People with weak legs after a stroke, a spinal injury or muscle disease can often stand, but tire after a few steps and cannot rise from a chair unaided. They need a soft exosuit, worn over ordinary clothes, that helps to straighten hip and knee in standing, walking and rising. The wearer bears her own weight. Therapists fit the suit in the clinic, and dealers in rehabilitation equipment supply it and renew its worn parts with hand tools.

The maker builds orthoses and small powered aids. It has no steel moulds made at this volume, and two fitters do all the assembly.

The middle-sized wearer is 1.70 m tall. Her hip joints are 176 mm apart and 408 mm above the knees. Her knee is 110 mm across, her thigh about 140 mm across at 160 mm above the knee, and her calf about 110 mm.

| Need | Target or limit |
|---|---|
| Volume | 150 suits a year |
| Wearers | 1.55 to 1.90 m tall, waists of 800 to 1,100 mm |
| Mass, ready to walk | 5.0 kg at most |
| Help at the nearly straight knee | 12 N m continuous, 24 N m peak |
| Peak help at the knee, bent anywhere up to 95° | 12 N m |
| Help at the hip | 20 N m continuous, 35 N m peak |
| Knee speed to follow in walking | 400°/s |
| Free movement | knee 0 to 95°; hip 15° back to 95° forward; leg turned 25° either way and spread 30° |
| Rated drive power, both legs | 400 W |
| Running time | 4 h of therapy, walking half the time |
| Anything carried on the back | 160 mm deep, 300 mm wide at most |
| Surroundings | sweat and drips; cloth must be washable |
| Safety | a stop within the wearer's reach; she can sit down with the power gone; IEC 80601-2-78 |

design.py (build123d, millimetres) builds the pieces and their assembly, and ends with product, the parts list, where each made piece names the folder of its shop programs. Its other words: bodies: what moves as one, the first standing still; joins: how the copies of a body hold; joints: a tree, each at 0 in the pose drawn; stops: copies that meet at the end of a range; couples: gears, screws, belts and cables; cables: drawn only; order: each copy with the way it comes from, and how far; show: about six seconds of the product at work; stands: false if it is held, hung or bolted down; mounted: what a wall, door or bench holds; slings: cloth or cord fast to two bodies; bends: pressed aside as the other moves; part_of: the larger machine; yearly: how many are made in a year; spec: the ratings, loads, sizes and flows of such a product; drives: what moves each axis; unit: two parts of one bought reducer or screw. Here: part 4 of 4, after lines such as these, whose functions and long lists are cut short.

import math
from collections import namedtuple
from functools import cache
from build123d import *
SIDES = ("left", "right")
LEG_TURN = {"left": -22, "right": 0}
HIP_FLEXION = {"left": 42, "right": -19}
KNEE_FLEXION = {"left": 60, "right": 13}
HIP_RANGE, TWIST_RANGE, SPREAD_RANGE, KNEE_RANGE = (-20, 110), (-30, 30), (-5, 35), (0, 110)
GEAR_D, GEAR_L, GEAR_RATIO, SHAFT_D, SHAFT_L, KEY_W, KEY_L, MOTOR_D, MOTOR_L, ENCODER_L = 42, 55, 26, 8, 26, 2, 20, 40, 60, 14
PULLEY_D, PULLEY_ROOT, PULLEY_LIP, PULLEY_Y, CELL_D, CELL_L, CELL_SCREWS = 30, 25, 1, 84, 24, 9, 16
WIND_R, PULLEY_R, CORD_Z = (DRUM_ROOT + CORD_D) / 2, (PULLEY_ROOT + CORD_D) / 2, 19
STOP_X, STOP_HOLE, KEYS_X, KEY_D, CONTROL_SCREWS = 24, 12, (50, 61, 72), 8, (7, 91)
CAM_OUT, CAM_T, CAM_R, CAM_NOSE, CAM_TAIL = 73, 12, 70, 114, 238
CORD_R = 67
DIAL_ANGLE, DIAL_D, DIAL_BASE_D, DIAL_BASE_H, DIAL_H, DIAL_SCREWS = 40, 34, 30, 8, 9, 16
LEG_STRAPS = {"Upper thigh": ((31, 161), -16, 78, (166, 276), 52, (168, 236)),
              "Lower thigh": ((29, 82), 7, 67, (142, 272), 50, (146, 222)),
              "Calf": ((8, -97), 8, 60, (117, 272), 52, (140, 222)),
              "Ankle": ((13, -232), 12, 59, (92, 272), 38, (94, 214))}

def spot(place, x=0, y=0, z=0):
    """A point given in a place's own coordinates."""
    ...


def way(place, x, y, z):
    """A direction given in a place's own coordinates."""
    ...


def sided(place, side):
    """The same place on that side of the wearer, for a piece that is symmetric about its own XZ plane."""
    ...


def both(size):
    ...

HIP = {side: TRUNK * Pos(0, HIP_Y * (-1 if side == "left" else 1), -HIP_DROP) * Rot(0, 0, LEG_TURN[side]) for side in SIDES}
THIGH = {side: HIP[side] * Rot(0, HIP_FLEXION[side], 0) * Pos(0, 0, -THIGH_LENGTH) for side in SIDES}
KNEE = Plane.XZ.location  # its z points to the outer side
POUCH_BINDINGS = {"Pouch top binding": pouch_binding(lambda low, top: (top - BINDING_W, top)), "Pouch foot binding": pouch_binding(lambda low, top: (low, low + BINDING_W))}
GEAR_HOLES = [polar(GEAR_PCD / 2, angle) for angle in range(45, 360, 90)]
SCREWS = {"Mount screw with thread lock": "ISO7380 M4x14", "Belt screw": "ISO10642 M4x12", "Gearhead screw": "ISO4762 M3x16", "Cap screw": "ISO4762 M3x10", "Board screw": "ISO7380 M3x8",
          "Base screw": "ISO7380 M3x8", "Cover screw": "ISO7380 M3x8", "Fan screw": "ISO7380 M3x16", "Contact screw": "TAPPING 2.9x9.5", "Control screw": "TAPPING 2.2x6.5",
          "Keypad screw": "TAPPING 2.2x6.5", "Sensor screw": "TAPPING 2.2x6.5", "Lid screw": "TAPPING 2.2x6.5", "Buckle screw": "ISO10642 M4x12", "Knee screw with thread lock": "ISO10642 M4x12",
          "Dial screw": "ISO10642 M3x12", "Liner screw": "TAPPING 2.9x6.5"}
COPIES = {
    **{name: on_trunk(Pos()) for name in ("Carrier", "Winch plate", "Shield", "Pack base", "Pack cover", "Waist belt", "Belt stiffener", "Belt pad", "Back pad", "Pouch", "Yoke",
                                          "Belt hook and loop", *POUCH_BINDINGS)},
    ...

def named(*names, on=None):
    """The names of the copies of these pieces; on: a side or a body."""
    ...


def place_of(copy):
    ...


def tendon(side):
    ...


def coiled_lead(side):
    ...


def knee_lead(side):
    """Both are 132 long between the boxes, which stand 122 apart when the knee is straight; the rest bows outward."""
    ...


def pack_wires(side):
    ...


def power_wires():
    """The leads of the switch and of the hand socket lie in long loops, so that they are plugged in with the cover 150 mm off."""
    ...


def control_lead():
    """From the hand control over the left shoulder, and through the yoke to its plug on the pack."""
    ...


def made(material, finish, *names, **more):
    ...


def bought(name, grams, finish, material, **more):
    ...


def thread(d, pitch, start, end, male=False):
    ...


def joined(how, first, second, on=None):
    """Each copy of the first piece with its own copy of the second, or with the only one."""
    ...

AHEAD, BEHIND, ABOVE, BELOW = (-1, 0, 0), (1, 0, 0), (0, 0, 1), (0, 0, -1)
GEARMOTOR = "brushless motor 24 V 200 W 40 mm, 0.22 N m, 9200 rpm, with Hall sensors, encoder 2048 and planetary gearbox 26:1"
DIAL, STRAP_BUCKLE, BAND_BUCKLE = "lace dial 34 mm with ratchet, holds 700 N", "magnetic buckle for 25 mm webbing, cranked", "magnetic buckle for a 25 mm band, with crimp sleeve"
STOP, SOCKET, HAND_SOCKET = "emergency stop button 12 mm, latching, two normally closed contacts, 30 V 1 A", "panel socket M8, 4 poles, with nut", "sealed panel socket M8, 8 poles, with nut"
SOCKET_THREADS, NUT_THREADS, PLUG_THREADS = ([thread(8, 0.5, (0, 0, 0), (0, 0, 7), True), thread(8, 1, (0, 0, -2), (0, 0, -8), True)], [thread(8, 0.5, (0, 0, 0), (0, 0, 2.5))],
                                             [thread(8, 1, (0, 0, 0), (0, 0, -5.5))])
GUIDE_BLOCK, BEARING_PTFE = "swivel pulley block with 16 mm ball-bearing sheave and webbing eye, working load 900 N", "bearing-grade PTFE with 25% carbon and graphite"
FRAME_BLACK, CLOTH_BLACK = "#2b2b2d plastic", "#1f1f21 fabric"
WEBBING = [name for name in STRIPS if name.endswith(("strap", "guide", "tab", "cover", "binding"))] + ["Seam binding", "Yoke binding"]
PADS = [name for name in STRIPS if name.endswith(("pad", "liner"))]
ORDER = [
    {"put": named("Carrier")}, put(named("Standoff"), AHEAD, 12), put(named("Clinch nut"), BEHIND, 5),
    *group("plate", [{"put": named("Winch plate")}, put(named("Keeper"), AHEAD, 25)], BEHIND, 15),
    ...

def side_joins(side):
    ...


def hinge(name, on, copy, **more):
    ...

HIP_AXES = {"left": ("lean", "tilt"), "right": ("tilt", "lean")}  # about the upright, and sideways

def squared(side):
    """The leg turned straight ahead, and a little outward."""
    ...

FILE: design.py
def side_joints(side):
    one, hip, knee = lambda name: named(name, on=side)[0], HIP_FLEXION[side], KNEE_FLEXION[side]
    twist, spread = HIP_AXES[side]
    # The hip is the wearer's own: her joint carries the thigh frame, and her muscles hold it. Inward, its range ends before the legs meet
    return [{"name": f"{side} hip", "type": "ball", "on": "trunk", "moves": f"{side} thigh", "at": list(spot(HIP[side])), "axis": list(way(HIP[side], 0, 1, 0)),
             "range": {"turn": [limit - hip for limit in HIP_RANGE], twist: [LEG_TURN[side] + limit for limit in TWIST_RANGE], spread: [-limit for limit in SPREAD_RANGE[::-1]]},
             "hosted": True, "holds_by": "load", **({"after": squared("left")} if side == "right" else {})},
            {"name": f"{side} knee", "type": "hinge", "on": f"{side} thigh", "moves": f"{side} shank", "at": list(spot(THIGH[side] * sided(KNEE, side), 0, 0, CAM_OUT)),
             "axis": list(way(THIGH[side], 0, -1, 0)), "range": [limit - knee for limit in KNEE_RANGE]},
            hinge(f"{side} drum", "trunk", f"{side.title()} drum-1"), hinge(f"{side} rotor", "trunk", one("Motor rotor")), hinge(f"{side} pulley", "trunk", one("Pulley")),
            hinge(f"{side} dial", f"{side} shank", one("Dial knob"), holds_by=[one("Dial housing"), one("Dial knob")])]


PEAK_PULL, PAST_GUIDES = 500, 0.8  # newtons at the drum, and the share that reaches the knee


def peak_loads(side):
    """The tendon's peak pull, where it leaves the pack and at the knee. Between drum and pulley it closes within the winch plate."""
    pulley, = named("Pulley", on=side)
    return [{"on": pulley, "newtons": PEAK_PULL, "way": list(BELOW), "at": list(spot(place_of(pulley)))}, {"joint": f"{side} knee", "newton_metres": round(PEAK_PULL * PAST_GUIDES * CORD_R / 1000)}]


def stance(left, right, seconds):
    """Hip and knee flexion of each leg."""
    move = {}
    for side, (hip, knee) in zip(SIDES, (left, right)):
        move |= {**squared(side), f"{side} hip.turn": hip - HIP_FLEXION[side], f"{side} knee": knee - KNEE_FLEXION[side]}
    return {"move": move, "seconds": seconds}


STANCE, PUSH_OFF, SWING, STRIKE, SEATED = (4, 10), (-14, 26), (24, 62), (28, 6), (72, 78)

product = {
    "name": "Myosuit soft lower-limb exosuit",
    "yearly": 150,
    "part_of": "wearer, whose own hips join the belt to the thigh frames",
    "pieces": {
        **made("PA12", FRAME_BLACK, "Left thigh frame", "Right thigh frame", "Left shank frame", "Right shank frame", "Sensor lid", "Cover block", "Drum guard", "Control case", "Control lid"),
        **made("ABS", FRAME_BLACK, "Pack cover"),
        **made("PA12", "#4a484c plastic", "Pack base", "Battery door"),
        **made("aluminium 6061-T6", "aluminium", "Winch plate", "Winch housing", "Bearing cap", "Left drum", "Right drum", "Pulley", "Belt bush"),
        **made("PC", "black plastic", "Shield"),
        **made("stainless steel 303", "stainless steel", "Knee pin"),
        **made("aluminium 6061-T6", "#1d1d1f anodised", "Carrier", "Knee cap"),
        **made("FR4", "green plastic", "Drive board", "Power board", "Main board", "Sensor board", "Keypad board"),
        **made("fabric", CLOTH_BLACK, "Waist belt", "Pouch", "Yoke", *WEBBING),
        **made("foam", "#2a2a2c fabric", "Knee pad", *PADS),
        **made("PP", "black plastic", "Belt stiffener", flexible=True),
        **made("rubber NR", "black rubber", "Left hip band", "Right hip band", "Knee stop"),
        "Gearhead housing": bought(GEARMOTOR, 250, "steel", "steel", threads=[thread(3, 0.5, (*p, 0), (*p, 9)) for p in GEAR_HOLES]),
        "Gearhead output": bought(GEARMOTOR, 70, "steel", "steel"),
        "Motor stator": bought(GEARMOTOR, 290, "black paint", "steel"),
        "Motor rotor": bought(GEARMOTOR, 95, "steel", "steel"),
        "Motor encoder": bought(GEARMOTOR, 25, "black plastic", "PA6"),
        "Drum bearing outer": {"bought": "BEARING 6902"}, "Drum bearing inner": {"bought": "BEARING 6902"},
        "Pulley bearing outer": {"bought": "BEARING 698"}, "Pulley bearing inner": {"bought": "BEARING 698"},
        "Pulley clip": {"bought": "DIN6799 6"},
        "Load cell": bought("radial load cell 1000 N with 8 mm journal, 2 mV/V", 38, "stainless steel", "stainless steel",
                            threads=[thread(4, 0.7, (x, 0, 0), (x, 0, CELL_L)) for x in both(CELL_SCREWS)]),
        "Battery": bought("lithium-ion battery 25.2 V 3.5 Ah 88 Wh, 7 cells 18650 with protection board and thermistor, 20 A peak, with pull ribbon", 420, "black plastic", "ABS"),
        "Battery contact": bought("keyed blade battery connector 30 V 20 A", 8, "black plastic", "PA6"),
        "Fan": bought("fan 40 x 10, 5 V 0.6 W", 14, "black plastic", "PBT"),
        "Main switch": {"bought": "SWITCH rocker"},
        "Stop button": bought(STOP, 7, "#3a3a3c plastic", "PA6", threads=[thread(STOP_HOLE, 0.75, (0, 0, 0), (0, 0, -8), True)]),
        "Stop nut": bought(STOP, 1, "steel", "brass", threads=[thread(STOP_HOLE, 0.75, (0, 0, 0), (0, 0, -2.5))]),
        "Key switch": bought("tactile switch 6 x 6 with round cap, 12 V 50 mA", 0.6, "black plastic", "PA6"),
        "Lead socket": bought(SOCKET, 5, "steel", "brass", threads=SOCKET_THREADS), "Socket nut": bought(SOCKET, 1, "steel", "brass", threads=NUT_THREADS),
        "Lead plug": bought("moulded plug M8, 4 poles, of the coiled lead", 5, "black plastic", "TPU", threads=PLUG_THREADS),
        "Hand socket": bought(HAND_SOCKET, 5, "steel", "brass", threads=SOCKET_THREADS), "Hand socket nut": bought(HAND_SOCKET, 1, "steel", "brass", threads=NUT_THREADS),
        "Hand socket seal": bought("sealing washer 8 x 11 x 1, EPDM", 0.1, "black rubber", "rubber EPDM"),
        "Hand plug": bought("moulded plug M8, 8 poles, of the hand control's lead", 5, "black plastic", "TPU", threads=PLUG_THREADS),
        "Light pipe": bought("panel light pipe 2 x 9", 0.05, "clear", "PC"),
        "Key film": bought("key cover of clear TPU film 0.4 mm, formed to drawing, with self-adhesive rim", 0.4, "clear", "TPU"),
        "Tendon eyelet": bought("ceramic eyelet 6 x 2.6", 0.5, "white plastic", "ceramic"),
        "Blanking plug": bought("blanking plug for a 14 mm hole", 0.5, "black rubber", "rubber"),
        "Knee bush": bought("flanged polymer bush 8 x 10 x 5.5", 0.4, "dark grey plastic", "acetal (POM)"),
        "Dial housing": bought(DIAL, 8, "black plastic", "PA6", threads=[thread(3, 0.5, (x, 0, 0), (x, 0, 6)) for x in both(DIAL_SCREWS)]),
        "Dial knob": bought(DIAL, 7, "#55565a plastic", "PA6"),
        **{f"{side.title()} channel liner": bought(f"tube 4 x 2.4 of {BEARING_PTFE}, 175 long, ends belled", 2.5, "black plastic", "PTFE", flexible=True) for side in SIDES},
        "Guide tube": bought(f"tube 6 x 2.4 of {BEARING_PTFE}, 50 long, with bell mouths", 2.4, "black plastic", "PTFE"),
        **{name: bought(GUIDE_BLOCK, grams, "blackened steel", "stainless steel") for name, grams in (("Guide swivel", 4), ("Guide block", 5), ("Guide sheave", 3))},
        "Band crimp": bought("toothed crimp sleeve for a doubled band 25 x 3", 1.6, "#1d1d1f anodised", "aluminium"),
        "Belt hook and loop": bought("sew-on hook and loop tape 50 wide, 145 long", 5, CLOTH_BLACK, "fabric"),
        **{f"{name} hook and loop": bought("sew-on hook and loop tape 25 wide, 80 long", 1.3, CLOTH_BLACK, "fabric") for name in LEG_STRAPS},
        "Belt pad patch": bought("sew-on hook and loop tape 25 wide, 50 long", 0.8, CLOTH_BLACK, "fabric"),
        "Back pad patch": bought("self-adhesive hook and loop tape 25 wide, 50 long", 0.8, CLOTH_BLACK, "fabric"),
        "Control patch": bought("hook and loop tape 25 wide, 50 long, its hook half self-adhesive", 0.8, CLOTH_BLACK, "fabric"),
        "Strap buckle": bought(STRAP_BUCKLE, 6, "black plastic", "PA6"), "Strap buckle bar": bought(STRAP_BUCKLE, 3, "steel", "stainless steel"),
        "Band buckle": bought(BAND_BUCKLE, 6, "black plastic", "PA6"), "Band buckle bar": bought(BAND_BUCKLE, 7, "blackened steel", "stainless steel"),
        "Ladder lock": bought("ladder lock for 25 mm webbing", 4, "#3a3a3c plastic", "acetal (POM)"),
        "Strap ring": bought("rectangular ring for 25 mm webbing", 3, "#3a3a3c plastic", "acetal (POM)"),
        "Chest slider": bought("chest strap slider clip for 25 mm webbing", 5, "#3a3a3c plastic", "acetal (POM)"),
        "Front buckle": bought("side-release buckle for 25 mm webbing", 10, "black plastic", "acetal (POM)"),
        "Standoff": {"bought": "STANDOFF M3x8"}, "Keeper": {"bought": "STANDOFF M3x20"}, "Clinch nut": {"bought": "CLINCH M4"}, "Fan nut": {"bought": "ISO10511 M3"},
        "Base insert": {"bought": "INSERT M3x6"}, "Cover insert": {"bought": "INSERT M3x6"}, "Buckle insert": {"bought": "INSERT M4x6"},
        **{name: {"bought": size, "finish": "stainless steel" if name == "Liner screw" else "blackened steel"} for name, size in SCREWS.items()},
    },
    "bodies": {"trunk": [], **{body: named(*COPIES, on=body) for body in (f"{side} {part}" for side in SIDES for part in ("thigh", "shank", "drum", "rotor", "pulley", "dial"))}},
    "joins": [
        # Standoffs, keepers and nuts clinch into their plates; the knurled inserts, here and in the leg frames, are melted in
        *joined("press", "Standoff", "Carrier"), *joined("press", "Keeper", "Winch plate"), *joined("press", "Clinch nut", "Carrier"), *joined("glue", "Shield", "Carrier"),
        *joined("press", "Base insert", "Pack base"), *joined("press", "Cover insert", "Cover block"),
        *joined("glue", "Cover block", "Pack cover"), *joined("press", "Belt bush", "Belt stiffener"),
        # A drum's bearings are pressed on it, and slide into their seats between cap and gearhead, so that the set comes out with the cap off.
        *[join for side in SIDES for join in joined("press", "Drum bearing inner", f"{side.title()} drum", side)],
        *joined("glue", "Pulley bearing outer", "Pulley"), *joined("snap", "Pulley clip", "Load cell"), *joined("glue", "Tendon eyelet", "Pack base"),
        *joined("snap", "Blanking plug", "Pack base"), *joined("snap", "Main switch", "Pack cover"), *joined("snap", "Battery door", "Pack base"), *joined("snap", "Battery", "Pack base"),
        *joined("solder", "Key switch", "Keypad board"), *joined("glue", "Light pipe", "Control lid"), *joined("glue", "Key film", "Control lid"),
        # For washing, both pads and the hand control peel off, and the harness comes off the drive unit with the four belt screws.
        *joined("glue", "Control patch", "Control case"), *joined("sew", "Control patch", "Left shoulder cover"), *joined("glue", "Back pad patch", "Shield"), *joined("glue", "Back pad patch", "Back pad"),
        *joined("sew", "Belt pad patch", "Belt stiffener"), *joined("sew", "Belt pad patch", "Belt pad"), *joined("sew", "Belt hook and loop", "Waist belt"),
        *[join for name in (*POUCH_BINDINGS, "Seam binding") for join in joined("sew", name, "Pouch")], *joined("sew", "Yoke binding", "Yoke"),
        *joined("sew", "Pouch", "Waist belt"), *joined("sew", "Belt stiffener", "Waist belt"), *joined("sew", "Tendon guide", "Waist belt"),
        *joined("sew", "Anchor strap", "Waist belt"), *joined("sew", "Yoke", "Pouch"), *side_joins("left"), *side_joins("right"),
    ],
    "joints": side_joints("left") + side_joints("right"),
    "stops": [{"joint": f"{side} knee", "at": -KNEE_FLEXION[side], "between": [f"{side.title()} shank frame-1", f"{side.title()} thigh frame-1"]} for side in SIDES],
    "bends": [[*named("Knee stop", on=side), f"{side.title()} shank frame-1"] for side in SIDES],
    # The drum pays out for the hip too, on an arm of 110 mm: 370 mm of tendon over both ranges. The tendon also turns the pulley.
    # The knee's arm is the cam's radius up to 20 degrees, and falls to 57 mm at 60 and 36 mm at 110
    "couples": [couple for side, sense in zip(SIDES, (1, -1)) for couple in (
        {"follows": f"{side} drum", "drive": f"{side} knee", "ratio": sense * CORD_R / WIND_R, "cable": True},
        {"follows": f"{side} rotor", "drive": f"{side} drum", "ratio": GEAR_RATIO, "between": named("Motor rotor", "Gearhead output", on=side), "unit": True})],
    # Through a gearhead of 80%, the motor gives 285 N rated and, at 16 A, 500 N peak on the drum, and 0.62 m/s unloaded. The guides take a fifth,
    # which leaves 228 and 400 N on the cam's radius: these are the figures of the nearly straight knee. The same pull straightens the hip
    "drives": [{"joint": f"{side} knee", "by": named("Motor stator", "Motor rotor", on=side), "rated": 15, "peak": 27, "speed": 530} for side in SIDES],
    # A band doesn't stop the leg: it stretches, to about 120 N at 40%
    "slings": [[f"{side.title()} hip band-1", "trunk", f"{side} thigh"] for side in SIDES],
    # Supply: battery 25.2 V, 20 A fuse and 30 A stop relay on the power board, then 8 A at most to each drive board, which gives its motor up to 16 A.
    # A resistor charges the drives before the relay closes, and a brake chopper holds their rail under 31.5 V when the motors feed back.
    # Behind a 1 A fuse, the main switch feeds the 5 V converter for the main board and, through one contact of the stop button, the relay's coil.
    # The button's other contact trips a latch on the main board, which shuts the bridges and keeps the relay open until a key arms it again; the logic stays on.
    # Each drive board makes its own 12, 5 and 3.3 V, and reads Hall sensors, encoder, winding thermistor and load cell; it switches one fan.
    # Its relay, which closes without power, shorts the motor's windings through resistors; the coil is fed together with the stop relay's, so that both drop at once.
    # One CAN bus joins the main board, both drive boards and, by the coiled and knee leads, the four leg sensors.
    # Each kind of signal lead has its own plug: fan 2 pins, leg 4, load cell 5, drive bus 6, hand control 8, encoder 9, power board 10.
    # The hand control's keys and lamps go by I2C to the main board, whose sounder warns of a low battery or a fault.
    # The first two cables are the tendons, of braided UHMWPE; each ends on the spool inside its dial. The battery is taken out to be charged.
    "cables": [*[run(side) for run in (tendon, coiled_lead, knee_lead) for side in SIDES], *pack_wires("left"), *pack_wires("right"), *power_wires(), control_lead()],
    "order": ORDER,
    "show": [stance(STRIKE, PUSH_OFF, 0.5), stance(STANCE, SWING, 0.6), stance(PUSH_OFF, STRIKE, 0.6), stance(SWING, STANCE, 0.6), stance(STRIKE, PUSH_OFF, 0.6),
             stance(STANCE, STANCE, 0.6), stance(SEATED, SEATED, 1.2), stance(STANCE, STANCE, 1.3)],
    "stands": False,
    "mounted": ["Waist belt-1"],  # on the wearer
    # The watts are both motors' rating. A charge lasts four hours at a mean of 22 W, and little over two in unbroken walking with full help
    "spec": {"grams": 5000, "volts": 25.2, "watts": 400, "run_hours": 4,
             "loads": [load for side in SIDES for load in peak_loads(side)]},
}
